Subject: Outdoor battery storage cabinet, immersion-cooled

We run small solar parks and factory sites and need a cabinet that stores energy in lithium cells standing in insulating oil. It must deliver 110 kW for two hours into a 400 V, 50 Hz three-phase grid with a fault level of up to 30 kA. We would take 500 a year.

It stands outdoors on a concrete pad, held by M16 anchors that we drill to suit. Over everything that sticks out it may be 1.1 m wide, 1.75 m deep and 2.6 m high. Filled, it may weigh 3.5 t, and our crane sets it down in one lift. The five-core grid cable, 40 mm thick, and a 6.5 mm network cable come up out of the pad under the cabinet.

Sites see -20 to +40 °C, dust and driving rain, so we ask for IP54. On a 40 °C day at full load the cells must stay under 35 °C.

Faulty battery modules are changed on site. People can walk round the cabinet, with 0.8 m free at the sides and back, but only the front is open to our lift truck, which takes 450 kg up to 2.1 m. The door must open at least 105° and hold itself there in a 15 m/s wind.

If a module leaks, all its oil must stay in the cabinet. If a cell vents, the gas must leave upward, away from anyone at the door.

We want a stop button and status lamps on the front, of the 22 mm type that we stock.

---

**Two tonnes of battery in a metre of width**

Two hours at 110 kW is 220 kWh at the grid. I start from the common prismatic cell of 3.2 V and 314 Ah, which holds 1.0 kWh. With losses and some charge left unused I want about 250 cells, in modules that the truck can lift.

I choose five packs of 52 cells, four rows of 13. All 260 in series give 832 V and 261 kWh. The string runs from 728 to 936 V, inside the 650 to 950 V of a 125 kW converter. Four such packs would hold only 209 kWh; six would reach 1,120 V, beyond the converter.

A pack's cells weigh 279 kg and its 57 litres of oil about 49 kg. With tank, end plates and separators I estimate 400 kg. Four larger packs of 65 cells would come to about 500 kg, too much for the truck. The same limit picks the tank's material: its aluminium parts weigh about 40 kg, and in steel of equal thickness they would add nearly 80 kg.

Converter, switchgear and oil plant need a bay of their own. Beside the packs, the 444 mm rack bay would make the cabinet 1.4 m wide. Behind them, the 650 mm deep converter would make it 2.1 m deep. Above them, the oil could not run home by gravity. So the machine bay goes below, up to 625 mm, with the packs over it at 305 mm pitch. The top pack's runners stand at 1.9 m.

The frame is mostly 40 x 40 x 3 mm S235 tube, on two H-beam skids. Its front must stay open over 840 mm for packs 822 mm wide, so it can't be braced there. Two diagonals across the back and a 2 mm shear panel in each rear side bay do that work, and five full-width shelves of 4 mm sheet tie the sides together. Each pack slides in with 5 mm play a side and is held by two M8 bolts at the front.

**Oil that moves without pressing**

At 150 A and roughly 0.5 milliohm a cell with its links, the string gives off 150² x 260 x 0.0005 = 2.9 kW. A 25 l/min pump sends 5 l/min through each pack, which warms by 0.58 kW / 0.135 kW/K = 4.3 K.

A closed circuit would be simple, but a blocked return would put the pump's 1.5 bar under a lid of 0.85 m²: 128 kN, or 8 kN on each of 16 M5 screws, more than they bear. So every pack is open at its outlet. Oil enters through a perforated tube between the middle rows, spreads under the cells, rises through grooves in the separators, covers the links by 6 mm, spills over a weir and falls to a sump. Only the relief valve's 0.04 bar can load the lid, 3.4 kN in all.

An oil-to-air radiator can't bring oil below the 40 °C outside, so I need a refrigerating unit. I allow 3.7 kW, with pump and sun, and buy one of about 5.3 kW. A 1 kW mat under the sump is there to hold off frost.

Cells swell. I design for 25 kN a row, 100 kN in all, between two hollow aluminium end plates. An M16 rod of class 8.8 yields at about 157 mm² x 640 MPa = 100 kN, and two hard stainless straps add about as much, less what their welded seams cost, which pull tests must show. A foam pad, squeezed from 15 to 10 mm, keeps the preload as the cells grow.

**Current**

At 125 kW and 728 V the string carries 172 A. That is 2.5 A/mm² in 70 mm² cable and 2.2 in the 40 x 2 mm aluminium links. Two 250 A, 1000 V fuses, two contactors and a hand isolator sit in a 19 inch box under the converter. A service plug with its own fuse splits each pack in the middle. The grid side draws 180 A through a 250 A breaker that can break 36 kA.

**Leaks, gas and a tall door**

The deck between the bays is a welded pan, 834 x 1316 x 59 mm inside, so it holds 65 litres. Power and signal cables pass outside its rim.

Two relief panels in the roof open at 0.05 bar, each over a 280 x 390 mm window, and an upright angle along their front edge turns the gas away from the door. I size the latch for twice that pressure. On the 1.43 m² of door in front of the battery it makes 14 kN, half of it on the latch side, where three of the four keepers share it: 2.4 kN each on average. At 3 kN a keeper's hook, 10 x 7.45 mm at its root and loaded at most 6 mm out, sees 195 MPa, too near the limit of S235, so it is S355.

The door opens to 120°. A friction stay would creep in gusts; I use an arm whose pin runs in a slotted track on the door, with a collar that drops into a pocket at the end. A 15 m/s wind puts about 350 N on the door, which becomes nearly 1.2 kN in the arm, because the arm's line passes only 145 mm from the hinge.

**Making 500 a year**

At this volume most sheet and tube needs no tools of its own: frame tubes are sawn, drilled and welded, and panels, shelves and tanks laser-cut or punched and folded. That asks for folded shapes, with small features such as ribs, louvres and collars pressed in, and relieved corners where flanges meet. Where the cabinet multiplies a piece, tooling makes sense. Its 65 separators make 32,500 a year, so they are moulded in flame-retardant PA6-GF30 with draft on shelves and ribs. Its 240 cell links make 120,000, so they are stamped. The hinge leaves, which wrap round the door's edge, are investment cast.

Cells, converter, refrigerating unit, pump, switchgear, couplings, handle, lamps and sensors are bought.

Assembly starts with the welded and coated frame on its skids. Then come the oil plant, the high-voltage box, converter and distribution plate, and the packs, built and closed at the bench. Hoses are coupled from behind. Battery cables are latched before any service plug goes in. Door, roof, side panels and rear covers follow.

**Against the brief**

- 110 kW for two hours: met by rating with new cells, 125 kW and 261 kWh; after losses about a tenth is left for ageing. Once that is used up the two hours are missed, so the buyer must say how many years they have to last.
- Grid, 30 kA: met; the breaker is rated for 36 kA.
- Size: met. 980 mm wide over the side louvres, 1,549 mm deep over door lever and rear handles, 2,338 mm high over the roof's wedges.
- Mass: 2.7 to 3.0 t by estimate, to be weighed. Four M20 eyes take 1.2 t each on vertical slings, so the crane needs a spreader that shares the load evenly.
- Pad and cables: met, with 18 mm anchor holes in the skids' lower flanges and M63 and M20 glands in the floor.
- IP54: to be tested. The machine bay breathes through louvres and filter mats, which need changing.
- Cells under 35 °C: capacity is there by estimate; to be tested. The top branch lies 1.2 m above the lowest, which costs 0.1 bar, so the top pack gets somewhat less oil. That the converter keeps its full power in 40 °C air isn't shown; its maker must give the derating.
- -20 °C: to be tested. Cells and oil take about 1,900 kJ/K, so 1 kW warms them by under 2 K an hour. Whether it covers the loss through the skin and the bare door isn't shown and must be worked out. Waking a frozen cabinet takes more than half a day, which the buyer has yet to accept.
- Module change: 400 kg at 1.9 m by estimate, within the truck's 450 kg only if a platform on its forks stays under 50 kg; both are to be weighed. The upper rear cover must come off first, which takes two people, and the truck's legs must pass under the door's stay, 179 mm up.
- Door: 120°, met. The catch has about 3° of play and holds a steady wind by calculation, but only at the door's foot; twist in gusts is to be tested.
- Leak: met for oil that drips, since the deck holds one pack's 57 litres. A jet that strikes the door, or from a rear coupling the upper rear cover, would run down outside the pan, which begins 62 mm behind the door's skin and ends 46 mm short of the cover's liner. So a folded lip reaches 70 mm in from the door, and another 48 mm in from the cover, over the back of the lowest shelf, from which the oil drops into the pan. A brace crosses the rear lip's line, so a short piece of it sits above the brace. What strikes the door's stiles, the door below its lip, as a jet from the lowest pack's bottom seam may, the cover beside or below its lips, or the cabinet's sides, can still miss the pan and foul the ground. That is a miss: wider lips or splash guards must lead this oil back too, which is to be tested. The spare 8 litres last under two minutes if the pump runs on, so a leak sensor must stop it. The sump itself has no second wall; whether its 35 litres need one is a question to the buyer.
- Gas: led upward while the door is shut, and the panels' opening is to be tested; whether their 0.22 m² keeps a gas explosion under the latch's 0.1 bar must be worked out; missed while the door stands open, since nothing then shields the front and hot gas can burn whoever stands there. Before release the packs' relief valves must be made to discharge into a closed flue through the roof, with branches that shut when a pack is uncoupled; its room behind the packs and its back pressure under the lids have to be worked out. The model still lacks this flue with its branches.
- Front devices: met, in 22.4 mm holes.
- 500 a year: the processes suit it.

One thing no switch can change: after a stop the string stays live at 832 V until the service plugs are pulled, and even then each cable between two packs joins two half packs to 166 V. With those cables off too, each half pack still holds 83 V. A procedure for this live work must be written before release.

design.py (build123d, millimetres) builds the pieces and their assembly, and ends with product, the parts list, where each made piece names the folder of its shop programs. Its other words: bodies: what moves as one, the first standing still; joins: how the copies of a body hold; joints: a tree, each at 0 in the pose drawn; after: joints that move first; holds_by: the pair that keeps a setting, or hand, or load; stops: copies that meet at the end of a range; loops: pins that close a linkage; followers: pushed along until they touch; order: each copy with the way it comes from, and how far; show: about six seconds of the product at work; stands: false if it is held, hung or bolted down; mounted: what a wall, door or bench holds; along: threaded on before the wire is fixed; limbs: a latch, tab or flap that bends as part of its piece; carries: the load of its use; yearly: how many are made in a year; spec: the ratings, loads, sizes and flows of such a product; drives: what moves each axis; tools: tool points with their payload; harnesses: wires and cables with their ends, holds and runs, cut to length; fills: oil, gas, sand, potting or vacuum in a vessel, not drawn. Part 1 of 8:

FILE: design.py
"""Immersion-cooled battery storage cabinet, 261 kWh and 125 kW: five oil-flooded packs over a machine bay."""

import math

from build123d import *


# Outline. x = 0 is the middle, y = 0 the frame's front face, z = 0 the pad.
FRAME_W, FRAME_D, HEIGHT = 920, 1400, 2300
SIDES = (-1, 1)
PRESS, STAY_PRESS, PUSH = 0.025, 0.04, 0.08  # interference of the hinge pins, of the stay's pin, and of plastic parts that push on
CLEAR = {3: 3.4, 4: 4.5, 5: 5.5, 6: 6.6, 8: 9, 10: 11, 12: 13.5, 16: 18, 20: 22}  # ISO 273 clearance holes
LEAD_IN = 0.5  # chamfer on pins
COLLAR_H = {4: 1.5, 5: 2, 6: 2.4, 8: 3.4}  # of the plunged collars that give a thread in sheet the length of a nut
G14, G38, G12, G34, G1 = (13.16, 1.337), (16.66, 1.337), (20.96, 1.814), (26.44, 1.814), (33.25, 2.309)  # ISO 228 pipe threads

# Skids and sole
SKID_H, SKID_W, SKID_WEB, SKID_FLANGE = 110, 100, 6, 8
SKID_X = (FRAME_W - SKID_W) / 2
SKID_EDGE = 14  # screws from the sole's outer edges
SKID_SCREW_X = FRAME_W / 2 - SKID_EDGE
SKID_SCREW_Y = (160, 590, 730, 1160, 1310)
SKID_INNER_X, SKID_INNER_Y = 383, 45
SKID_HOLE, SKID_HOLE_Y, SKID_HOLE_Z, SKID_STUD_Y, SKID_WASHER_T = 8, 1350, 60, 112, 2.5
ANCHOR_Y = (200, 1200)
APRON_Y, APRON_T, APRON_CLEAR = (1372, 1330), 2, 3  # shuts the rear of the tunnel between the skids, so that warm air isn't drawn in again
SOLE_W, SOLE_T = 60, 22
SOLE_BEVEL = 6  # for the butt welds, which are dressed flush
DRIP_W, DRIP_D, DRIP_H, DRIP_R = 874, 20, 8, 7  # drain slot under the door
CROSS_W, CROSS_WALL, CROSS_Y = 50, 2, 450  # under the floor, halfway to the bulkhead
FRAME_Z = SKID_H + SOLE_T

# Frame
TUBE, TUBE_WALL, MIDDLE_POST, LIFT_BLOCK_H, LIFT_BOSS = 40, 3, 60, 25, 40
BAY = FRAME_W / 2 - TUBE  # half the clear width
POST_X = BAY + TUBE / 2
END_Y = (TUBE / 2, FRAME_D - TUBE / 2)
SIDE_RAIL_L = (FRAME_D - MIDDLE_POST) / 2 - TUBE
ROOF_T, SEAL_T, SEAL_GAP = 2, 6, 4  # foam gaskets, free and squeezed
FRAME_TOP = HEIGHT - ROOF_T - SEAL_GAP
SPLIT_Z = 625  # between machine bay and battery bay
REAR_RAIL_H, SHEAR_T = 60, 2
BRACE, BRACE_SLOPE, BRACE_Z = (30, 40, 3), 34, (975, 1585)  # two diagonals across the back, each over two packs
FLOOR_T, DECK_T, WALL_T, TOP_PLATE_T = 4, 2, 2.5, 3
FLOOR_Z = FRAME_Z + FLOOR_T
DECK_Z, DECK_RIM = 618, 61  # the deck is a pan of 65 litres, more than a pack holds
BAY_H = DECK_Z - FLOOR_Z
BULKHEAD_Y, WINDOW_R = 890, 10
BULKHEAD_WINDOWS = [(350, 124, (-190, 410)), (270, 380, (220, 220))]  # width, height, middle over the floor
GRILLE_AT, GRILLE_SLOTS = (-150, 240), (4, 21)  # the converter's air inlet in the floor
GRILLE_SLOT, GRILLE_PITCH, MAT, MAT_T, MAT_R = (90, 10), (100, 16), (410, 346), 10, 5
GROMMET_HOLE, BUSH_HOLE, POWER_Y, SIGNAL_Y = 30, 25, 64, 150  # cables pass the deck outside its rim, in rubber bushes through the rails
TRAY_Y, TRAY_Z, TRAY_NOTCH_Z, TRAY_H, TRAY_T = (43, 175), (720, 2035), 1960, 24, 2  # cable tray on the shelves' right sides; the battery's plus enters over the notch
GROMMET_X, GROMMET_Z = 380, 580  # in the bulkhead
TOP_PLATE_Z, TOP_PLATE_W, TOP_PLATE_Y = FRAME_TOP - TUBE - TOP_PLATE_T, 800, (10, 190)
SWITCH_X, SWITCH_Y, SWITCH_HOLES, SWITCH_PRESSED = -300, 52, 20, 4
DETECTOR_X, DETECTOR_HOLES, AEROSOL_X, AEROSOL_HOLES, BACKUP_X, BACKUP_HOLES, FIRE_Y = -175, 120, 265, 220, 20, 176, 115

# Skin
SCREW_Z = [275 + 470 * k for k in range(5)]  # panel screws and hinges
POST_HOLE_Z = sorted(SCREW_Z + [540])  # one more for the lower rear cover
SCREW_EDGE = 13
SKIN, PANEL_T, SEAM = 25, 1.5, 2
PAN_R = 3  # inside radius of the panels' folds, whose corners have reliefs
PANEL_DEEP = SKIN - SEAL_GAP
ROOF_SKIRT = 24
ROOF_PLAY, ROOF_HOLE = 2, 24  # between each end skirt and the frame, and round the M20 screws
PANEL_W, PANEL_Z = FRAME_D / 2 - SEAM, (FRAME_Z, HEIGHT - ROOF_SKIRT - 1)
PANELS = {"Side": PANEL_Z, "Short": (SPLIT_Z + SEAM / 2, PANEL_Z[1]), "Intake": (PANEL_Z[0], SPLIT_Z - SEAM / 2)}  # the right front side is parted for the air intake
INTAKE_Z = sum(PANELS["Intake"]) / 2
SLEEVE_D, SEAL_W, SIDE_SEAL_IN, REAR_SEAL_IN = 8, 8, (17, 5), 18  # the gaskets run inside the screws
PANEL_HOLE, LINER_HOLE = 11, 12  # round the sleeves, they take up the welded frame's scatter
INSULATION_T, PANEL_RIM, COVER_RIM, LINER_PLAY = PANEL_DEEP - 2 * PANEL_T, 22, (5, 45), 1
DOOR_W, DOOR_Z, DOOR_T, DOOR_DEEP, DOOR_OUT = 960, (134, 2298), 2, 15, 22
DOOR_MID = sum(DOOR_Z) / 2
COVER_GAP = 8
COVER_Z = {"Lower": (DOOR_Z[0], SPLIT_Z - COVER_GAP / 2), "Upper": (SPLIT_Z + COVER_GAP / 2, DOOR_Z[1])}
COVER_SEAL_Z = {"Lower": (FRAME_Z + 20, COVER_Z["Lower"][1] - 1), "Upper": (COVER_Z["Upper"][0] + 1, PANEL_Z[1])}
COVER_EDGE_Z, SEAL_PAD = (650, 2264), 28  # a screw in the middle of the upper cover's lower and upper edge, in a pad of the gasket
COVER_RIB, COVER_RIB_L, COVER_RIB_T, COVER_RIB_Z = (50, 96), 920, 2, SCREW_Z[2:4]  # hat sections from screw to screw: crown, and over the brims
ROOF_SCREW_Y = (360, 910)  # two screws along each side of the roof; each end has one in its middle
HANGER_Z, HANGER_T, HANGER_NECK, HANGER_NOSE, HANGER_SLOT = 2230, 5, (10, 14), (5, 8), (9, 26)  # the upper cover hangs on two hooks
GRIP_X, GRIP_Z, GRIP_L, GRIP_OUT, GRIP_TUBE = 300, 1125, 180, 66, (16, 1.5, 32)  # its handles
OIL_LIPS, LIP_FLANGE = {"Door": (0, 755, 784, 70), "Rear": (60, 738, 700, 48), "Corner": (-345, 840, 130, 48)}, 20  # middle, height, length, reach; the corner's lies over the lower brace, the rear one under it
LOUVRE, LOUVRE_PITCH, LOUVRE_WEB, LOUVRES, LOUVRE_UP = (16, 10), 19.5, 10, (3, 22), 11
AIRWAYS, MAT_SEAT = {"Intake": (206, (612, 426)), "Outlet": (280, (822, 426))}, 12  # a louvre's length and the filter mat's size
ROOF_RAIL, ROOF_RAIL_L, ROOF_RAIL_Y = (25, 15, 1.5), 954, [888 + 208 * k for k in range(3)]
ROOF_BEAM_Y, ROOF_INSULATION_Y = 526, (550, 1340)  # behind the relief openings
VENT_X, VENT_Y, VENT_W, VENT_UPSTAND = 255, 80, 350, 33
VENT_L, VENT_RIM, VENT_R, VENT_T, VENT_ANGLE_T = 460, 35, 10, 2, 3
VENT_EDGE, VENT_PITCH = 22, 110
VENT_HOLES = {row: [(k * VENT_PITCH, y) for k in (-1, 0, 1)] for row, y in (("Front", VENT_EDGE), ("Rear", VENT_L - VENT_EDGE))}
VENT_SCREWS = {row: [(s * VENT_X + x, VENT_Y + y) for s in SIDES for x, y in holes] for row, holes in VENT_HOLES.items()}
WEDGE_L, WEDGE_W, WEDGE_H, WEDGE_OUT = 55, 15, (38, 28), 10
BREATHER_Y, BREATHER_D, BREATHER_H = 62, 40, 24
BREATHER_PORT, VENT_TUBE, SENSOR_PORT = 26, 8, (42, 22)
BAY_VENT, BAY_VENT_Y, BAY_VENT_D, BAY_VENT_H = 63, 300, 100, 30  # lets a cell's gas out of the battery bay

# Door furniture
LAMP_SPOTS = [(47 * k, z) for z in (1851, 1757) for k in (-1, 0, 1)]
DEVICE_HOLE = 22.4  # IEC 60947-5-1, 22 mm devices
STOP_Z, RECESS_W, RECESS_H, RECESS_END, RECESS_DEEP, RECESS_T = 1603, 110, 75, 42, 36, 1.2
RECESS_FLANGE, RECESS_R = 10, 3
DOOR_TUBE, DOOR_FRAME_W, DOOR_FRAME_Z = (40, 15, 1.5), 868, (154, 2274)
DOOR_BEAM, DOOR_BEAM_Z, LOOM_X, LOOM_HOLE = (40, 30, 2), (915, 1515), 352, 10
DOOR_SEAL_W, DOOR_SEAL_T = 10, 7
BOND_FRAME_X, BOND_DOOR_X, BOND_DOOR_Z = 320, DOOR_FRAME_W / 2 - DOOR_TUBE[0], 560  # the studs of the door's earth strap
HINGE_X, HINGE_Y, HINGE_H, HINGE_T, KNUCKLE, LUG_H, HINGE_PIN, HINGE_PLAY = 470, -27, 36, 4, 9, 20, 5, 0.5
HINGE_FOOT, HINGE_SCREW_X, HINGE_SCREWS, HINGE_SINK, PIN_HEAD = 90, 447, 60, 11.2, (8, 1.5)
PIN_SHANK, PIN_LAND = 4.9, 4  # the pin drops through, and only a short land is pressed into the leaf
HINGE_LIP, HINGE_BOSS, HINGE_PROUD, HINGE_RIB_Y = 3, 14, 2, (-2.5, 5)
LUG_BORE, LUG_SPIGOT, LUG_HOLE, LUG_SPIGOT_X = 5.3, 5.96, 6, 462
LUG_Z = [z + s * ((HINGE_H + LUG_H) / 2 + HINGE_PLAY) - HINGE_PLAY for z in SCREW_Z for s in SIDES]
DOOR_SWING = 120
HANDLE_X, HANDLE_Z, HANDLE_W, HANDLE_ENDS, HANDLE_BASE, HANDLE_OUT = -456, 1246, 28, (-140, 71), 6, 22
LEVER_W, LEVER_L, LEVER_PIVOT, LEVER_LIFT = 20, 129, 16, 20
HANDLE_RIDGE, LEVER_CHEEK = (8, 1), (10, 1)
KEY_UP, HANDLE_SCREWS, SPINDLE, SQUARE = 33, (-115, 55), 12, 8

# Latch and stay. Depths count from the door's face. Each of the four keepers takes 130 N from the gasket, and 3 kN at twice the relief panels' pressure.
CRANK_R, CRANK_Z, CRANK_W, CRANK_PIN, CRANK_PIN_L, SQUARE_IN = 15, (-10.7, -6.7), 16, 5, 4.5, 10.5
THROW = 2 * CRANK_R * math.sin(math.radians(45))
CRANK_SLOT = CRANK_PIN + 0.3
ROD_W, ROD_HEAD, ROD_T, ROD_IN, ROD_PLAY = 28, 34, 5, 11, 0.3
LATCH_Z, KEEPER_MOUTHS, CHANNEL_ENDS, CHANNEL_T, ROD_NOTCH = SCREW_Z[2], (283, 973), (250, 1050), 2.5, 10  # up and down from the latch's middle
CHANNEL_W, CHANNEL_IN = (DOOR_W - DOOR_FRAME_W) / 2 - DOOR_T, ROD_IN + ROD_T + ROD_PLAY
KEEPER_W, KEEPER_H, KEEPER_THROAT, KEEPER_FOOT, KEEPER_PLAY = 10, 18.5, 21, 20, 2.5
KEEPER_RAMP = ((0, 6), (6, 2.2), (15, 0))  # run and rise: it catches a door that stands 6 open, and squeezes the gasket on its flatter part
KEEPER_L = KEEPER_THROAT + KEEPER_FOOT
GUIDE_PLATE, GUIDE_T = (18, 32), 1.5
GUIDE_BOSS, GUIDE_L = 10, 10.6
GUIDE_Z = {"Upper": SCREW_Z[-1], "Lower": SCREW_Z[0]}
STAY_X, STAY_Y, STAY_Z, STAY_T, STAY_PIN, TRACK_Y, TRACK_END, TRACK_T = 180, 20, 179, 8, 12, 15, 180, 3
STAY_POST, STAY_SEAT, STAY_GROOVE, STAY_TIP = 22, STAY_Z - FRAME_Z - TUBE, (9, 1.15), 3.5  # groove for a DIN 6799 clip
STAY_CLIP, STAY_W, TRACK_Z, TRACK_POCKET = STAY_SEAT + STAY_T + 0.5, 26, DOOR_FRAME_Z[0] + DOOR_TUBE[0], 26
STAY_HOLE, STAY_HEAD, STAY_COLLAR, STAY_DROP, STAY_LIFT, STAY_KNOB = 12.2, (18, 3), 18, 6, 1.5, (25, 12)
STAY_PIN_L = TRACK_Z + TRACK_T - STAY_Z + STAY_DROP + STAY_KNOB[1] + STAY_LIFT
STAY_OPEN = Vector(HINGE_X, HINGE_Y) + Vector(TRACK_END - HINGE_X, TRACK_Y - HINGE_Y).rotate(Axis.Z, DOOR_SWING)
STAY_L = (STAY_OPEN - Vector(STAY_X, STAY_Y)).length
STAY_LEAN = math.degrees(math.asin((STAY_Y - TRACK_Y) / STAY_L))
TRACK_START = STAY_X - STAY_L * math.cos(math.radians(STAY_LEAN))

# Pack, from the middle of its lower front edge
PACKS, PACK_Y, PACK_Z, PACK_PITCH = 5, 100, 685, 305
TUB_W, TUB_H, TUB_T, PACK_L, PACK_WALL = 752, 250, 3, 1156, 8
TUB_IN, TUB_L = TUB_W - 2 * TUB_T, PACK_L - 2 * PACK_WALL
RIM_W, RIM_T, LID_T, LID_SEAL_T, LID_GAP, LID_EDGE, LID_OVER, LID_CORNER = 30, 8, 4, 4, 2.8, 15, 3, 3
LID_Z = TUB_H + RIM_T + LID_GAP
LID_W, LID_L = TUB_IN + 2 * RIM_W, TUB_L + 2 * RIM_W
LID_HOLES = [((LID_W / 2 - LID_EDGE) * i / 3, (LID_L / 2 - LID_EDGE) * j / 5) for i in range(-3, 4, 2) for j in range(-5, 6, 2) if abs(i) == 3 or abs(j) == 5]
LID_DIMPLE, LID_RIB, LID_RIB_H, VALVE_HOLE = 14, (660, 16), 6, 30
LID_RIBS = [(0, 170 * (k - 2.5)) for k in range(6)]
RUNNER, RUNNER_WALL, RUNNER_MITRE, RUNNER_DROP, BEARER_L, BEARER_W, BEARER_H = 35, 3, 55, 2, 720, 25, 20
EAR_X, EAR_Z, HOOK_HOLE, HOOK_Z, HOOK_EAR = 394, 54, 16, 192, (40, 80)  # the lifting ears: height at the tip and at the root
RAIL_T, RAIL_H, RAIL_Y, RAIL_STOP_H = 4, 68, (15 - PACK_Y, FRAME_D - BRACE[0] - PACK_Y), 25  # the shelf and its folded sides
RAIL_WINDOW, RAIL_WINDOW_Y, RAIL_NECK, RAIL_BACK = (620, 380, 30), (330, 840), 300, 32
CELL_W, CELL_T, CELL_H, POLE_PITCH, POLE_D, POLE_H = 173.9, 71.7, 204.6, 123, 16, 2.6  # prismatic 280 and 314 Ah format
ROW_X, ROW_CELLS = (-279, -99, 99, 279), 13
PAIR_X = (ROW_X[2] + ROW_X[3]) / 2
SPACER_T, SPACER_WEB, SPACER_RIB, RIB_Z, DRAFT = 4, 1.7, (1.8, 160, 5), 115, 1
SHELF_T, SHELF_L, LEG_W, LEG_X, TONGUE_W = 3, 71, 14, (18, PAIR_X, 361), 23.8
PAD_FREE, PAD_T = 15, 10  # the foam pad that takes up the cells' scatter and swelling, free and as strapped
GROOVE_X = [s * (13 + 14 * k) for s in SIDES for k in range(5)]  # oil channels behind each cell; 2.5 of solid rib stays between two
GROOVE_W, GROOVE_SLOPE, GROOVE_MOUTH = 11.5, 80, (152, 6)
CELL_PITCH = CELL_T + SPACER_T
STACK_W, STACK_H, END_PLATE_T, STACK_Y, STACK_R = 736, 205, 30, 64, 8
STACK_Z = TUB_T + BEARER_H
STACK_L = ROW_CELLS * CELL_PITCH + PAD_T + 2 * END_PLATE_T
PLATE_Y = (STACK_Y + END_PLATE_T / 2, STACK_Y + STACK_L - END_PLATE_T / 2)
STACK_BOLTS = [(s * PAIR_X, y) for s in SIDES for y in PLATE_Y]
SLING_X = 220  # M10 threads in the end plates, for the eyes that lift the stack
SPACER_Y = [STACK_Y + END_PLATE_T + SPACER_T / 2 + CELL_PITCH * k for k in range(ROW_CELLS)]
CELL_Y = [y + CELL_PITCH / 2 for y in SPACER_Y]
CELL_Z = STACK_Z + SHELF_T
POLE_Z = CELL_Z + CELL_H + POLE_H
TIE_D, TIE_Z, TIE_L, TIE_OUT, STRAP_Z, STRAP_W = 16, 125, 1075, 20, (65, 170), 25  # rod and straps hold 25 kN a row twice over
PLATE_VOID, PLATE_VOID_Z, NOTCH_W = (END_PLATE_T - 9, 34, 3), [TIE_Z - STACK_Z + z for z in (-69, -30, 30, 69)], 22
LINK_W, LINK_T, LINK_END, LINK_HUMP, LINK_RAMP, LINK_HOLE = 40, 2, 15, 6, 7, 4
SENSE_X, SENSE_W, SENSE_Y, SENSE_VENT, SENSE_PLUGS = ROW_X[::2], 80, (STACK_Y + 2, CELL_Y[-1] + 44), 30, 47
SENSE_Z, SENSE_CLIP_T = CELL_Z + CELL_H + 3, 2.5  # the boards lie on the separators' clips, clear of the cells' lids
TAP_D, TAP_X, TAP_ASIDE, TAP_HOLE, TAP_RISE, TAP_LAND = 1.1, 5, 17, 0.85, 5.3, 8  # a sense wire, its hole in the board, its arch, and its weld from the link's edge
TAP_FRONT, TAP_REAR = ((-29, -12), (-23, -6)), ((20, -36), (26, -20), (32, 20), (38, 36))  # the wires at a row's ends: hole along the row, and weld on the bar or cross link
GUARD_Y, GUARD_Z, GUARD_T, GUARD_R, GUARD_HOLE = (STACK_Y - 18, STACK_Y + STACK_L), 243, 1.5, 8, 18  # the cover over the links
CLIP_X, CLIP_POST, CLIP_NECK, CLIP_BARB, CLIP_TIP, CLIP_SLIT = (-PAIR_X, 0, PAIR_X), 12, 8, 0.7, 3, 5  # on the separators, for that cover
CLIP_SLOT, CLIP_WINDOW, CATCHING = (CLIP_NECK + 0.2, SPACER_T + 0.6), (10, 12), ROW_CELLS // 2  # all clips carry it, but only the middle ones catch, so that the stack is free to swell
SENSE_SLOT = (CLIP_NECK + 0.4, SENSE_CLIP_T + 2)  # and so for the sense boards
SPARGE_D, SPARGE_WALL = 20, 1.5
SPARGE_JETS = [(3 if k < ROW_CELLS // 2 else 2.5, y - PACK_WALL) for k, y in enumerate(CELL_Y)]
WEIR_Z, WEIR_W, WEIR_H, OUTLET_X, OUTLET_Z = 247, 22, 65, 120, 205
PORT_X = {"Supply": 0, "Return": OUTLET_X}
INLET_Z = STACK_Z + SPARGE_D / 2
SOCKET_X = [x + POLE_PITCH / 2 * s for x, s in zip(ROW_X, (-1, 1, -1, 1))]
SOCKET_Z, SOCKET_THREAD, SOCKET_HOLE, BARREL_D, BARREL_L, BLADE_T, BLADE_BOLT = 200, 30, 30.3, 26, 30, 8, 34
PLUG_OUT, PLUG_TAIL = 50, 55
MONITOR_X, MONITOR_Z, MONITOR, MONITOR_HOLES, BOARD_T = -190, 90, (224, 140), (212, 124), 1.6
CARRIER_H, CARRIER_WEB, CARRIER_LEDGE, LEDGE_W, CARRIER_HOLE, FEEDTHROUGH, FEEDTHROUGH_H, FEEDTHROUGH_IN = 20, 3, 6, 12, 60, 32, 5, 14
MONITOR_PORTS = (164, 70)  # the rows' connectors, behind the board
BOARD_R, COVER_DEEP, COVER_WALL, COVER_MARGIN, COVER_WAY_H = 2, 38, 2, 11, 27

# Machine bay
RACK_X, RACK_Y, RACK_W, RACK_FLANGE = -150, 190, 444, 42
RACK_HOLES, RACK_PANEL, UNIT_W, PANEL_19_T = 465.1, 482.6, 440, 3  # IEC 60297, 19 inch
SLIDE, SLIDE_L, SLIDE_Y, SHELF_FLANGE = (30, 3), 640, 520, 25
BOX_Z, BOX_H, BOX_D, BOX_SCREW_Z = 184, 150, 480, (31, 120)
BOX_SOCKET_Z, BATTERY_X, OUTPUT_X, SIGNAL_Z = 58.5, 170, 120, 40
SIGNAL_X = {"Signal socket": 20, "Bus socket": -20}  # toward the distribution, and toward the packs
BAR_W, BAR_T, BAR_Z = 25, 3, BOX_SOCKET_Z + BLADE_T / 2
BOX_BOLT_Y, FUSE_Y = BLADE_BOLT - PANEL_19_T, (140, 260)
CONTACTOR_X, CONTACTOR_Y, CONTACTOR_D, CONTACTOR_POLES, CONTACTOR_HOLES = 74, 240, 62, 40, 76
ISOLATOR_Z, ISOLATOR_W, ISOLATOR_HOLES, ISOLATOR_BARRIER, EDGEWAYS_X = 105, 76, 96, 18, 92
POLES = {"Minus": -1, "Plus": 1}  # the side of each one's fuse and contactor; it crosses to the other side in the isolator
BOX_LID_HOLES = [(s * (UNIT_W / 2 - 16), y) for s in SIDES for y in (60, 420)]
RELAY_Y, RESISTOR_Y, PRECHARGE_HOLES, HALL_Y, HALL = 195, 130, 64, 85, (50, 34, 8)
CONTROL_Y, CONTROL, CONTROL_HOLES, STANDOFF_H, LEAD_HOLE = 385, (160, 110), (148, 98), 10, 1.6
CONTROL_PORTS = {"shunt": (-48, -47), "minus coil": (-8, -47), "signal": (13, -47), "precharge coil": (34, -47), "Hall sensor": (47, -47), "plus coil": (61, -47),
                 "isolator": (60, -15), "output plus": (-70, 33), "battery plus": (-58, 41), "earth": (-30, 41)}
CONVERTER_Z, CONVERTER_H, CONVERTER_D, CONVERTER_SCREW_Z, CONVERTER_PORT_Z = 375, 220, 650, (35, 185), 185
CONVERTER_DC_X, CONVERTER_AC_X, AC_DEEP, AC_BLOCK = 90, (135, 157, 179, 201), 20, (14, 30, 44)  # L3, L2, L1, N; their shroud's margin, depth and height
FLAP, FLAP_T, FLAP_SLIT, FLAP_WINDOW, FLAP_SWING = (42, 174), 1, 1, (44, 180, 3), 60  # non-return flaps behind the converter
FLAP_X, FLAP_Y, FLAP_Z = [50 * (k - 3.5) for k in range(8)], RACK_Y + CONVERTER_D + FLAP_T, CONVERTER_Z + CONVERTER_H / 2
CONVERTER_EARTH, EARTH_PAD, EARTH_DEEP = (190, 17), 4, 18
MOUNT_X, MOUNT_H, MOUNT_FOOT = (96, 416), 430, 30
MOUNT_Y = RACK_Y - WALL_T
MOUNT_SCREW_X, MOUNT_SCREW_Z, MOUNT_FOOT_X, MOUNT_FOOT_Y = 105, (260, 540), (115, 380), 171
BREAKER_X, BREAKER_Z, BREAKER, BREAKER_POLES, BREAKER_HOLES, BREAKER_PAD = 160, 390, (105, 161, 86), 35, 110, (71.5, 30)
TOGGLE_IN, TOGGLE_THROW, TOGGLE_SLOT, TOGGLE_WINDOW, PAD_POCKET = 20, 30, (18, 30), (50, 38, 3), (27, 26, 1)
DIN_X, DIN_L, DIN_Z, DIN_HOLES, DIN_H, END_CLAMP_W = 325, 175, (226, 370, 516), 150, 7.5, 5.2
EARTH_X, EARTH_Z, EARTH_BAR, EARTH_T, EARTH_HOLES, FLOOR_EARTH = (175, 195), 208, (40, 112), 8, 92, (75, 70)  # the bar has two columns of screws
EARTH_WAYS = {"frame": (8, EARTH_X[0], 197), "box": (6, EARTH_X[0], 215), "site": (8, EARTH_X[0], 233), "converter": (8, EARTH_X[0], 253),  # a socket wrench reaches these over the grid gland
              "arrester": (6, EARTH_X[1], 162), "loads": (6, EARTH_X[1], 222)}  # one screw for each conductor: thread, x, z
LUG_L, LUG_AXIS, LUG_PALM, PALM_MIDDLE, SHROUD_END, TAP_UP = 40, 8.5, 4, 4, 120, 14  # the auxiliaries' taps leave the breaker above the main cores
GLANDS = {"Grid": (175, 112, 63, 68, 75, 50, 40, 10), "Data": (340, 85, 20, 25, 26, 27, 6.5, 5)}  # x, y, thread, flats, nut's flats, height, cable, nut
DIN_DEVICES = {  # side by side from the left: rail, width, height, depth, nose, shoulder, grams, as sold
    "Surge arrester": (0, 49.2, 90, 66, 45, 44, 284, "surge arrester, type 2, 4 narrow poles, 400 V 40 kA, for a back-up breaker up to 315 A, with twin through terminals"),
    "Pump breaker": (0, 45, 90, 76, 45, 44, 250, "motor-protective circuit breaker 3-pole, 400 V 0.63 to 1 A 100 kA, phase-failure sensitive"),
    "Cooling fuses": (0, 35.6, 85, 68, 45, 44, 136, "fuse switch 2-pole with gG links 10 x 38, 500 V 16 A and 6 A 100 kA"),
    "Supply fuse": (0, 17.8, 85, 68, 45, 44, 68, "fuse switch 1-pole with gG link 10 x 38, 500 V 6 A 100 kA"),
    "Neutral terminal": (1, 16, 60, 58, 30, 44, 60, "rail terminal 35 mm2 125 A with two pick-offs, neutral"),
    "Power terminals": (1, 20.8, 68, 48, 24, 42, 60, "row of 4 two-tier rail terminals 4 mm2 24 A, neutral over earth, each tier bridged"),
    "Pump contactor": (1, 45, 58, 73, 35, 51, 130, "contactor 3-pole 9 A, coil 24 V DC"),
    "Chiller contactor": (1, 18, 85, 60, 45, 44, 130, "modular contactor 2-pole 230 V 25 A, coil 24 V DC, motor duty"),
    "Heater contactor": (1, 18, 85, 60, 45, 44, 130, "modular contactor 2-pole 230 V 16 A, coil 24 V DC"),
    "Control supply": (1, 40, 90, 100, 70, 60, 330, "rail power supply 230 V to 24 V 2.5 A 60 W with battery charger and UPS function"),
    "Signal terminals": (2, 31.5, 68, 48, 24, 40, 70, "row of 9 two-tier rail terminals 1.5 mm2 16 A, with plug-in bridges"),
    "Safety relay": (2, 22.5, 100, 105, 80, 95, 193, "two-channel safety relay 24 V 2 W"),
    "Energy controller": (2, 110, 100, 75, 70, 55, 599, "energy controller, PLC 24 V 8 W, 14 in, 12 out, protected sensor supplies, two CAN ports and Ethernet"),
}
DIN_CLAMPS = {  # each row of clamps: on top (1) or below (-1), depth from the rail, pitch, size of its mouth, names from the left
    "Surge arrester": [(1, 10, 12.3, 9, "L3 L2 L1 N"), (-1, 7, 12.3, 10, "- - - PE"), (-1, 19, 12.3, 8, "L3a L2a L1a -"), (-1, 29, 12.3, 8, "L3b L2b L1b -")],
    "Pump breaker": [(-1, 19, 13, 8, "L1 L2 L3"), (1, 29, 13, 8, "T1 T2 T3")],
    "Cooling fuses": [(-1, 29, 17.8, 8, "1 3"), (1, 29, 17.8, 8, "2 4")],
    "Supply fuse": [(-1, 29, 0, 8, "1"), (1, 29, 0, 8, "2")],
    "Neutral terminal": [(-1, 22, 0, 13, "site"), (-1, 10, 0, 9, "arrester"), (1, 22, 0, 13, "converter"), (1, 35, 0, 7, "loads")],
    "Power terminals": [(1, 20, 5.2, 4.6, "PE1 PE2 PE3 PE4"), (-1, 20, 5.2, 4.6, "PE5 PE6 PE7 PE8"), (1, 35, 5.2, 4.6, "N1 N2 N3 N4"), (-1, 35, 5.2, 4.6, "N5 N6 N7 N8")],
    "Pump contactor": [(-1, 25, 13, 6, "L1 L2 L3"), (1, 25, 13, 6, "T1 T2 T3"), (1, 42, 26, 4, "A1 A2")],
    "Chiller contactor": [(-1, 22, 9, 6, "1 3"), (1, 22, 9, 6, "2 4"), (1, 38, 9, 4, "A1 A2")],
    "Heater contactor": [(-1, 22, 9, 6, "1 3"), (1, 22, 9, 6, "2 4"), (1, 38, 9, 4, "A1 A2")],
    "Control supply": [(-1, 22, 12, 6, "L N PE"), (1, 44, 5, 4, "+ 0V OK B+ B0 T1 T2")],
    "Signal terminals": [(side, depth, 3.5, 3, " ".join(f"{tier}{k + 1}" for k in range(9))) for tier, side, depth in (("A", 1, 22), ("B", 1, 34), ("C", -1, 22), ("D", -1, 34))],  # A runs through to C, B to D
    "Safety relay": [(-1, 36, 5, 4, "14 13 A2 A1"), (-1, 46, 5, 4, "42 41 - Y32")],
    "Energy controller": [(-1, 38, 7, 4, "L+ M 1L DOOR HEALTHY ARM STOPPED Q1 M1 Q2 M2 Q3 M3 MAINS"), (-1, 48, 3.5, 3, "H2 L2 - - H1 L1" + 22 * " -")],
}
CLAMP_DEEP, SENSOR_DEPTH, SENSOR_PITCH = 6, 46, 17
SENSORS = ("probe", "pressure", "hydrogen", "leak", "detector", "extinguisher")  # the controller's sockets, from the left
DIN_SOCKETS = {  # device, x and height from its middle, depth from the rail, mouth
    **{name: ("Energy controller", SENSOR_PITCH * k - 45.5, 50, SENSOR_DEPTH, (16.2, 11.2)) for k, name in enumerate(SENSORS)},
    "lamps": ("Energy controller", -30, 35, 66, (27.7, 11.2)), "network": ("Energy controller", 45, -35, 66, (11.9, 6.9)), "stop": ("Safety relay", 0, 50, 75, (21.4, 15.2))}
DUCTS, DUCT_END, DUCT, DUCT_WALL = {"Lower": (298, 9), "Upper": (440, 13)}, 412.5, (25, 60), 1.5  # between the rails: height, and count of slots
DUCT_PITCH, DUCT_SLOT, DUCT_SILL, DUCT_RIVET = 12.5, 8, 10, 4

# Oil plant
CHILLER_X, CHILLER_Y = 195, 1125
SUMP_SIDES, SUMP_Y, SUMP_L, SUMP_H, SUMP_T, SUMP_LID_T, SUMP_FOOT = (-456, -107), 1128, 452, 335, 3, 8, 40
SUMP_FILL = 35  # litres at rest: 20 stay in it while the pump runs, and 12 are free under its vent, for 50 K of warming
SUMP_X, SUMP_W, SUMP_CHINE, SUMP_SLOPE = sum(SUMP_SIDES) / 2, SUMP_SIDES[1] - SUMP_SIDES[0], -400, 60  # its left side leans out over the sill
SUMP_SCREW_X, SUMP_HOLES, SUMP_LUG = -444, 396, 24
BAFFLE_X, BAFFLE_Y, BAFFLE_H, BAFFLE_T, BAFFLE_PLATE = -300, (1000, 1240), 300, 2, 110
SUMP_TOP = FLOOR_Z + SUMP_H + SUMP_LID_T
SUMP_RISE, HEATER, HEATER_X = 8, (280, 360, 3), -255  # the heater lies under the tub
DRAINS = [(-62, 940), (-62, 1320), (380, 350)]  # holes in the floor let condensate out
PUMP_X, PUMP_Y, PUMP_AXIS, PUMP_HEAD, PUMP_MOTOR, PUMP_BOX, PUMP_FEET, PUMP_FOOT_T = -238, 1165, 63, (90, 60), (120, 180), (95, 60, 70), (140, 80), 8
FILTER_L, DIP_X, DIP_FOOT, DOWN_TUBE_Z, SLEEVE_GRIP = 100, -381, 160, (170, 512), 30
SUMP_PORTS = {"Oil probe": (-385, 1015, G1), "Fill coupling": (-315, 1338, G12)}
EVAPORATOR_X, EVAPORATOR_Z, EVAPORATOR, EVAPORATOR_PORTS, EVAPORATOR_STUB, BAND_HOLES = -62, 405, (76, 310, 78), (42, 278), 20, 110
BAND_W, BAND_T, BRACKET_T, RISER_FLANGE, RISER_FLANGE_T = 60, 2, 2, (96, 60, 8), 3
EVAPORATOR_Y = BULKHEAD_Y + WALL_T
STUB_Y = EVAPORATOR_Y + EVAPORATOR[2] + EVAPORATOR_STUB
OIL_X, GAS_X = (EVAPORATOR_X + s * EVAPORATOR_PORTS[0] / 2 for s in SIDES)
LOW_Z, HIGH_Z = (EVAPORATOR_Z + s * EVAPORATOR_PORTS[1] / 2 for s in SIDES)
UNION_SEAT, UNION_L = 8, 30  # from the port's face to the pipe's end, and to the union's or socket's mouth
OIL_PIPE, SUCTION_PIPE, LIQUID_PIPE = (28, 1.5, 56), (12, 1.2, 24), (8, 0.75, 16)  # tube, wall, bend radius
RISER_Y, RISER_TOP, BRANCH_L, FEED_Z, PUMP_PIPE_Y, GAS_PIPE_Y = 1305, 2200, 60, 480, 1360, 1386
HOSE_SET = {"Supply": 50, "Return": -90}  # from a pack's port up to its branch: each hose lies in an S, which gives as it is coupled
RISERS = {"Supply": (340, 28, 1.5, 565, 16, INLET_Z), "Return": (-365, 42.4, 2, 552, 25, OUTLET_Z)}  # x, tube, wall, foot, branch, the port's height on a pack
HOSE_WALL, HOSE_GRIP, TAIL_WALL, BARB, BARB_PITCH, BARBS, NIPPLE_L, NIPPLE_GROOVE = 4, 25, 2, 0.75, 7, 3, 32, (16, 19)
LEAK_X, LEAK_Y, LEAK_H = 220, 1305, 28
RISER_FLANGE_HOLES, RISER_CAP_T, BRACKET_Z, BRACKET_X, BRACKET_L, BRACKET_HOLES = 76, 12, 2175, -12, 780, 400
SUMP_VENT, SUMP_VENT_Z = 6, FLOOR_Z + SUMP_H - 7  # in the down tube, whose foot stands in the oil: the sump breathes through it and the return riser
RISER_CAPS = {"Supply": (30, G14), "Return": (45, G12)}  # bar, port

# Condensing unit
CHILLER_W, CHILLER_D, CHILLER_H, CHILLER_HOLES, CHILLER_TRAY, CHILLER_FOOT_T = 420, 460, 420, (390, 400), 20, 2
CONDENSER_W, CONDENSER_Y, SHROUD_D, CONDENSER_SEAL = 340, (-222, -142), 20, (20, 14)
FAN_D, FAN_Y, FAN_Z, FAN_SHAFT, FAN_BLADES, FAN_HUB = 300, -106, 220, 8, 7, (110, 24)
FAN_ROOT, FAN_TIP = (38, 36), (76, 18)  # a blade's chord and angle
FAN_GUARD_Y = FAN_Y + 14.5, FAN_Y + 17.5
POT, POT_Y, POT_Z = (235, 180), 56, (36, 316)  # the compressor's shell
CHILLER_SUCTION, CHILLER_LIQUID, CHILLER_HOT_GAS = (9.5, 140), (6.4, 80), (6.4, 180)  # tube, height
POT_BOX, POT_BOX_Z, POT_GLAND_Y = (62, 40, 56), 172, 160  # the compressor's terminal box

# Cables, and what holds them. A tie passes two slots or two holes, or a slot and an edge, or under a bridge.
POWER_D, SENSOR_D, BUS_D, HEATER_CABLE_D, PUMP_CABLE_D, CHILLER_CABLE_D = 13.3, 5.3, 6.4, 7.1, 8, 8.5  # single cables
PLANT_LOOM_D, TAPS_D, DOOR_LOOM_D, PACK_LOOM_D, POTTED_D = 17.5, 13.5, 8.4, 7, 9.2  # bundles
TIE_SLOT, TIE_HOLE, TIE_HOLES_APART, TIE_BRIDGE = (12, 4), 5.5, 10, (28, 6, 5)
M12_OUT, PANEL_SOCKET_H, PANEL_SOCKET_IN, UNIT_GLAND = 10, 5, 10, (20, 18)  # IEC 61076-2 sockets, and the glands of bought units
UNIT_SOCKETS = {"Door switch": ((0, -55, 15), "-Y"), "Fire detector": ((0, -50, 28), "-Y"), "Extinguisher": ((95, 22, 30), "+X"), "Backup battery": ((75, -25, 30), "+X"),
                "Oil probe": ((0, 0, 40), "+Z"), "Gas sensor": ((20, 0, 40), "+X"), "Pressure sensor": ((11, 0, 30), "+X"), "Converter": ((0, -PANEL_19_T, CONVERTER_PORT_Z), "-Y"),
                **dict.fromkeys(SIGNAL_X, ((0, 0, PANEL_SOCKET_H), "+Z"))}  # each on its own unit
BUSH_WAYS = [(0, 0), *[tuple(Vector(0, -7.5).rotate(Axis.Z, 60 * k))[:2] for k in range(6)]]  # in the signal bush; the second, at the front, takes the thicker cable
TRAY_LANES, TRAY_LANE_W, TRAY_TIES = (68, 149), 24, [PACK_Z + 110 + PACK_PITCH / 2 * k for k in range(2 * PACKS - 1)]  # the battery's plus runs apart from the signals; ties lie between the shelves
POST_TIES, SILL_TIES = (480, 270), (350, 190)  # the battery's cables, on the front posts and the front sill
CABLE_RAIL_TIES, SIDE_RAIL_TIES, REAR_RAIL_TIES = (400, 560), (1020, 1150, 1280), [340 - 170 * k for k in range(5)]  # the oil plant's loom, under the deck's rails
JACKET_ENDS = {"chiller": (372, 146), "pump": (345, 155), "heater": (390, 164)}  # x and y in the upper duct
TOP_TIES, TOP_TIE_Y, LONG_RAIL_TIE, BEAM_TIES = (380, 210, 70, -60, -220), 179, 290, (-340, -210, -80, 370)  # under the top plate, the right long rail and the roof beam
SHEAR_TIES, BRACKET_TIES, REAR_LOOM_Z = (870, 1020, 1170), (320, 145, -30, -205), RISER_TOP + RISER_CAP_T + SENSOR_PORT[1]
STRIP_Y, STRIP_H, STRIP_T, STRIP_TIES, STRIP_TIE_Z = 55, 18, 3, (160, -30, -170, -310), 606  # behind the front deck rail, over the converter's way out

TAB_X, TAB_W, TAB_Z = 250, 30, 565  # its tab holds the door's loop
WALL_TIE_X, WALL_TIES, BOX_FRONT_TIE = -409, (490, 300), (-140, 14)  # on the left bay wall's flange, and on the box's front
MOUNT_EAR, MOUNT_EAR_Y, MOUNT_BRIDGE_Z = (422, 55, 40), 222, 542  # on the mounting plate: the ear's outer face, reach and height, its tie, and the bridges on the back
TAP_LANE, TAP_TIES, NEUTRAL_LANE, NETWORK_TIE_Z = 222, (440, 350), 231, 322  # between breaker and rails; on the plate's right edge
STILE_TIE_X, STILE_TIES, DOOR_BEAM_TIES = 405, [730 + 255 * k for k in range(5)], (300, 70)
LAMP_BAR, LAMP_BAR_Z, LAMP_BAR_TIES, LAMP_TIE_ASIDE = (20, 3), sum(z for _, z in LAMP_SPOTS) / len(LAMP_SPOTS), (330, 180), 18
LAMP_BAY, STOP_MOUTHS, DOOR_LOOP, STRAP_LOOP = 33, (10, 38, 38), 500, 290  # the door devices' terminals; the free lengths across the hinge
FEED_LANE, FEED_PITCH, EARTH_LANE, LINK_LANE, LINK_PITCH = 76, 14, 99, 158, 7  # the converter's cores; the links under the lowest rail
HARP_Z, HARP_PITCH, RISER_TIES = 510, 7, [2020 - 185 * k for k in range(8)]  # the sensors' cables behind the mounting plate, and the leak sensor's on the riser
BUS_JOINT_Y, BUS_JOINT_DROP, SHELF_TIE_Y, BUS_TAILS = 66, 88, 88, (100, 40)  # the bus's plug pair under each pack, and the free lengths of a pack's lower and upper tail
PACK_TIES, PACK_TIE_Z = ((-240,), (-90, 60)), STACK_Z + PLATE_VOID_Z[2]  # each sense board's loom, over a hollow of the front end plate
LINK_BOW = 6  # degrees: the cable between two packs bows upward, which gives it slack and clears the stop button
COVER_TAB, COVER_BRIDGE = (6, 6, 10, 4), (7, 6, 5.35)  # on the monitor's cover: neck and head of the bus's tabs; window and height of the battery cable's bridge
BOX_LANE, BOX_TIE_Y, BOX_REAR_TIES, BOX_REAR_Y, BOX_TIE_W = 135, (120, 290), (120, 0), 456, 12  # on the box's floor: 24 V on the right, battery voltage on the left and behind
SUMP_TIES, SUMP_EAR, TRAY_LEAD_X, TRAY_LEAD_TIES, FAN_TIE_R = (210, 400), (22, 30), -140, (110, 10), 106  # the heater's lead on the sump, and the fan's on the condensing unit


# ---------------------------------------------------------------- Features

CUT = Mode.SUBTRACT
ORIGIN = [(0, 0, 0)]
WAYS = {"+X": ((1, 0, 0), (0, 1, 0)), "-X": ((-1, 0, 0), (0, -1, 0)), "+Y": ((0, 1, 0), (-1, 0, 0)),
        "-Y": ((0, -1, 0), (1, 0, 0)), "+Z": ((0, 0, 1), (1, 0, 0)), "-Z": ((0, 0, -1), (1, 0, 0))}


def at(x=0, y=0, z=0, way="+Z", spin=0):
    """A place whose z points along way; on an upright face its y points up."""
    return Location(Plane((x, y, z), x_dir=WAYS[way][1], z_dir=WAYS[way][0])) * Rot(0, 0, spin)


def span(size, middle=0):
    return middle - size / 2, middle + size / 2


def corners(pitches, x=0, y=0):
    return [(u, v) for u in span(pitches[0], x) for v in span(pitches[1], y)]


def level(spots, z):
    return [(x, y, z) for x, y in spots]


def block(xs, ys, zs, mode=Mode.ADD):
    with Locations(tuple(sum(ends) / 2 for ends in (xs, ys, zs))):
        Box(*(abs(b - a) for a, b in (xs, ys, zs)), mode=mode)


def boss(d, length, spots=ORIGIN, way="+Z", mode=Mode.ADD):
    with Locations(*[at(*spot, way) for spot in spots]):
        Cylinder(d / 2, length, align=(Align.CENTER, Align.CENTER, Align.MIN), mode=mode)


def drill(d, depth, spots=ORIGIN, way="+Z"):
    boss(d, depth, spots, way, CUT)


def turn(*steps, mode=Mode.ADD):
    """Round steps about z, each (diameter, from, to)."""
    for d, start, end in steps:
        boss(d, end - start, [(0, 0, start)], mode=mode)


def prism(sketch, axis, ends, mode=Mode.ADD):
    """Extrudes a section along X (drawn in y, z), Y (in x, z) or Z (in x, y)."""
    plane = {"X": Plane.YZ.offset(ends[0]), "Y": Plane.XZ.offset(-ends[1]), "Z": Plane.XY.offset(ends[0])}[axis]
    extrude(plane * sketch, amount=ends[1] - ends[0], dir=plane.z_dir, mode=mode)


def outline(*points):
    with BuildSketch() as shape:
        Polygon(*points, align=None)
    return shape.sketch


def rounded(w, h, r, spots=((0, 0),)):
    with BuildSketch() as shape:
        with Locations(*spots):
            RectangleRounded(w, h, r)
    return shape.sketch


def disc(d):
    with BuildSketch() as shape:
        Circle(d / 2)
    return shape.sketch


def slots(length, width, spots, angle=0):
    with BuildSketch() as shape:
        with Locations(*spots):
            SlotOverall(length, width, rotation=angle)
    return shape.sketch


def turned(profile):
    """A solid of revolution about z from (diameter, z) corners."""
    revolve(Plane.XZ * outline(*[(d / 2, z) for d, z in profile]), Axis.Z)


def hexagon(flats, start, end, mode=Mode.ADD):
    with BuildSketch() as shape:
        RegularPolygon(flats / 2, 6, major_radius=False)
    prism(shape.sketch, "Z", (start, end), mode)


def ring(w, h, width, t, r=3):
    prism(rounded(w, h, r), "Z", (0, t))
    prism(rounded(w - 2 * width, h - 2 * width, r), "Z", (0, t), CUT)


def box_tube(w, h, wall, axis, ends):
    prism(rounded(w, h, 1.5 * wall), axis, ends)
    prism(rounded(w - 2 * wall, h - 2 * wall, 0.5 * wall), axis, ends, CUT)


def fold(path, t, axis, ends, r=None):
    """Sheet whose middle follows path, bent at the inside radius r, or at one thickness."""
    r = r or t
    points = [Vector(*p) for p in path]
    normals = [Vector(a.Y - b.Y, b.X - a.X).normalized() for a, b in zip(points, points[1:])]
    pairs = list(zip(normals[:1] + normals, normals + normals[-1:]))
    mitres = [(a + b) * (t / 2 / (1 + a.dot(b))) for a, b in pairs]
    with BuildSketch() as section:
        Polygon(*[p - m for p, m in zip(points, mitres)], *[p + m for p, m in zip(points, mitres)][::-1], align=None)
        for p, m, (a, b) in list(zip(points, mitres, pairs))[1:-1]:
            inward = m * math.copysign(1, a.cross(b).Z)
            fillet(section.vertices().sort_by_distance(p + inward)[0], r)
            fillet(section.vertices().sort_by_distance(p - inward)[0], r + t)
    prism(section.sketch, axis, ends)


def both_sides(half):
    return [(-u, v) for u, v in reversed(half)] + half


def pan(w, h, depth, t, r=PAN_R):
    """A panel with its face on z = 0 and four flanges folded back; corners relieved and butted."""
    def section(size):
        return both_sides([((size - t) / 2, -t / 2), ((size - t) / 2, -depth)])

    relief = r + t + 0.5
    fold(section(h), t, "X", span(w - 2 * relief), r)
    fold(section(w), t, "Y", span(h - 2 * relief), r)
    for s in SIDES:
        block((s * (w / 2 - t), s * w / 2), span(h), (-depth, -relief))
        block(span(w - 2 * t - 0.6), (s * (h / 2 - t), s * h / 2), (-depth, -relief))


def collars(thread, t, spots, way):
    """Tapped collars, plunged along way from spots on the sheet's other face."""
    boss(thread + t, t + COLLAR_H[thread], spots, way)
    drill(thread, t + COLLAR_H[thread], spots, way)


def tie_slots(spots, apart, angle=0):
    """A slot on each side of every spot, for a cable that runs at angle."""
    across = Vector(0, apart / 2).rotate(Axis.Z, angle)
    return slots(*TIE_SLOT, [Vector(spot) + across * s for spot in spots for s in SIDES], angle)


def tie_holes(spots, across):
    """The middles of the two holes beside every spot."""
    return [tuple(Vector(spot) + Vector(WAYS["+" + across][0]) * side) for spot in spots for side in span(TIE_HOLES_APART)]


def m12_socket(spot, way):
    boss(12, M12_OUT, [spot], way)
    drill(8.2, M12_OUT, [spot], way)


def unit_gland(spot, way, cable):
    """On the wall of a bought unit's terminal box."""
    boss(*UNIT_GLAND, [spot], way)
    with Locations(at(*spot, way)):
        Cylinder(cable / 2, 2 * UNIT_GLAND[1], mode=CUT)


def emboss(top, h, t, spots):
    """Presses the outline top(0) down by h from a sheet that lies on z = 0, with walls at 45 degrees."""
    with BuildPart() as form:
        loft([Pos(0, 0, -h) * top(0), top(2 * h)])
    with Locations(*spots):
        add(form.part)
        add(Pos(0, 0, t) * form.part, mode=CUT)


def bent_pipe(points, d, wall, radius):
    """A tube through points, with its first end at the origin."""
    with BuildPart() as pipe:
        with BuildLine() as path:
            FilletPolyline(*[Vector(p) - Vector(points[0]) for p in points], radius=radius)
        with BuildSketch(Plane(path.line @ 0, z_dir=path.line % 0)):
            Circle(d / 2)
            Circle(d / 2 - wall, mode=CUT)
        sweep(path=path.line)
    return pipe.part


def mirrored(part):
    with BuildPart() as other:
        add(mirror(part, Plane.YZ, mode=Mode.PRIVATE))
    return other.part


# ---------------------------------------------------------------- Skids and frame

SUMP_SCREWS = [(SUMP_SCREW_X, y) for y in span(SUMP_HOLES, SUMP_Y)]
FLOOR_COLLARS = {6: [(x, MOUNT_FOOT_Y) for x in MOUNT_FOOT_X], 8: corners(CHILLER_HOLES, CHILLER_X, CHILLER_Y) + [FLOOR_EARTH]}
BULKHEAD_COLLARS = [(x, WALL_T, EVAPORATOR_Z - FLOOR_Z) for x in span(BAND_HOLES, EVAPORATOR_X)]
TOP_COLLARS = {4: [(x, SWITCH_Y) for x in span(SWITCH_HOLES, SWITCH_X)] + [(x, FIRE_Y) for x in span(DETECTOR_HOLES, DETECTOR_X)],
               6: [(x, FIRE_Y) for x in span(AEROSOL_HOLES, AEROSOL_X) + span(BACKUP_HOLES, BACKUP_X)]}
DECK_COLLARS = [(u, RISER_Y) for x, *_ in RISERS.values() for u in span(RISER_FLANGE_HOLES, x)]
SIDE_RAIL_Y = span(SIDE_RAIL_L + MIDDLE_POST, FRAME_D / 2)
REAR_RAIL_Z = SPLIT_Z + (REAR_RAIL_H - TUBE) / 2


def make_skid():
    """One drilling serves left and right."""
    outer, inner, top = SKID_SCREW_X - SKID_X, SKID_X - SKID_INNER_X, SKID_H - SKID_FLANGE
    with BuildPart() as skid:
        half = [(SKID_W / 2, 0), (SKID_W / 2, SKID_FLANGE), (SKID_WEB / 2, SKID_FLANGE), (SKID_WEB / 2, top), (SKID_W / 2, top), (SKID_W / 2, SKID_H)]
        prism(outline(*both_sides(half)), "Y", (0, FRAME_D))
        for x, ys, size in ((outer, (SKID_EDGE, FRAME_D - SKID_EDGE), 12), (outer, SKID_SCREW_Y, 6), (inner, (SKID_INNER_Y, FRAME_D - SKID_INNER_Y), 10)):
            drill(CLEAR[size], SKID_FLANGE, [(s * x, y, top) for s in SIDES for y in ys])
        drill(CLEAR[16], SKID_FLANGE, [(s * inner, y, 0) for s in SIDES for y in ANCHOR_Y])  # M16 anchors
        drill(SKID_HOLE, SKID_WEB, [(-SKID_WEB / 2, SKID_HOLE_Y, SKID_HOLE_Z)], "+X")
    return skid.part


def make_air_apron():
    """Hangs under the skids' upper flanges, on their two rear inner screws, which stay in reach behind it."""
    z, (edge, leg) = SKID_H - SKID_FLANGE - APRON_T / 2, APRON_Y
    with BuildPart() as apron:
        fold([(edge, z), (leg, z), (leg, SKID_FLANGE + APRON_CLEAR)], APRON_T, "X", span(2 * (SKID_X - APRON_CLEAR) - SKID_WEB))
        drill(CLEAR[10], APRON_T, [(s * SKID_INNER_X, FRAME_D - SKID_INNER_Y, z - APRON_T / 2) for s in SIDES])
    return apron.part


def make_sole_end_bar():
    with BuildPart() as bar:
        block(span(FRAME_W), (0, SOLE_W), (0, SOLE_T))
        prism(rounded(DRIP_W, 2 * DRIP_D, DRIP_R), "Z", (SOLE_T - DRIP_H, SOLE_T), CUT)
        drill(12, SOLE_T, [(s * SKID_SCREW_X, SKID_EDGE, 0) for s in SIDES])
        drill(10, SOLE_T, [(s * SKID_INNER_X, SKID_INNER_Y, 0) for s in SIDES])
    return bar.part


def make_sole_side_bar():
    with BuildPart() as bar:
        Box(SOLE_W, FRAME_D - 2 * SOLE_W, SOLE_T)
        chamfer(bar.edges().filter_by(Axis.X), SOLE_BEVEL)
        drill(6, SOLE_T, [(SOLE_W / 2 - SKID_EDGE, y - FRAME_D / 2, -SOLE_T / 2) for y in SKID_SCREW_Y])
    return bar.part


def make_sole_cross_tube():
    with BuildPart() as tube:
        box_tube(CROSS_W, SOLE_T, CROSS_WALL, "X", span(FRAME_W - 2 * SOLE_W))
    return tube.part


def make_corner_post():
    """Tapped alike on its two outer faces, +x and -y, so that it serves three corners; the spare holes are stopped with sealer."""
    offset = TUBE / 2 - SCREW_EDGE
    with BuildPart() as post:
        box_tube(TUBE, TUBE, TUBE_WALL, "Z", (0, FRAME_TOP - LIFT_BLOCK_H - FRAME_Z))
        drill(6, TUBE_WALL, [(TUBE / 2, -offset, z - FRAME_Z) for z in POST_HOLE_Z], "-X")
        drill(6, TUBE_WALL, [(offset, -TUBE / 2, z - FRAME_Z) for z in POST_HOLE_Z], "+Y")
        drill(TIE_HOLE, TUBE_WALL, tie_holes([(-TUBE / 2, 0, POST_TIES[0] - FRAME_Z)], "Y"), "+X")
    return post.part


def make_hinge_post():
    with BuildPart() as post:
        box_tube(TUBE, TUBE, TUBE_WALL, "Z", (0, FRAME_TOP - LIFT_BLOCK_H - FRAME_Z))
        drill(6, TUBE_WALL, [(TUBE / 2, SCREW_EDGE - TUBE / 2, z - FRAME_Z) for z in (INTAKE_Z, *SCREW_Z[1:])], "-X")
        drill(5, TUBE_WALL, [(HINGE_SCREW_X - POST_X, -TUBE / 2, h - FRAME_Z) for z in SCREW_Z for h in span(HINGE_SCREWS, z)], "+Y")
        drill(TIE_HOLE, TUBE_WALL, tie_holes([(0, TUBE / 2, z - FRAME_Z) for z in POST_TIES], "X"), "-Y")
    return post.part


def make_middle_post():
    """One drilling serves left and right; the spare hole is stopped with sealer."""
    with BuildPart() as post:
        box_tube(TUBE, MIDDLE_POST, TUBE_WALL, "Z", (TUBE, FRAME_TOP - TUBE - FRAME_Z))
        drill(6, TUBE_WALL, [(TUBE / 2, s * SCREW_EDGE, z - FRAME_Z) for s in SIDES for z in SCREW_Z], "-X")
        drill(6, TUBE_WALL, [(TUBE / 2, -SCREW_EDGE, INTAKE_Z - FRAME_Z)], "-X")
    return post.part


def make_lifting_block():
    """The roof is bolted down on its boss, which sets the gasket's squeeze and backs the whole collar of a lifting eye."""
    with BuildPart() as cap:
        block(span(TUBE), span(TUBE), (0, LIFT_BLOCK_H))
        boss(LIFT_BOSS, LIFT_BLOCK_H + SEAL_GAP)
        drill(20, LIFT_BLOCK_H + SEAL_GAP)  # takes a DIN 580 M20 eye
    return cap.part


def make_end_rail():
    with BuildPart() as rail:
        box_tube(TUBE, TUBE, TUBE_WALL, "X", span(2 * BAY))
    return rail.part
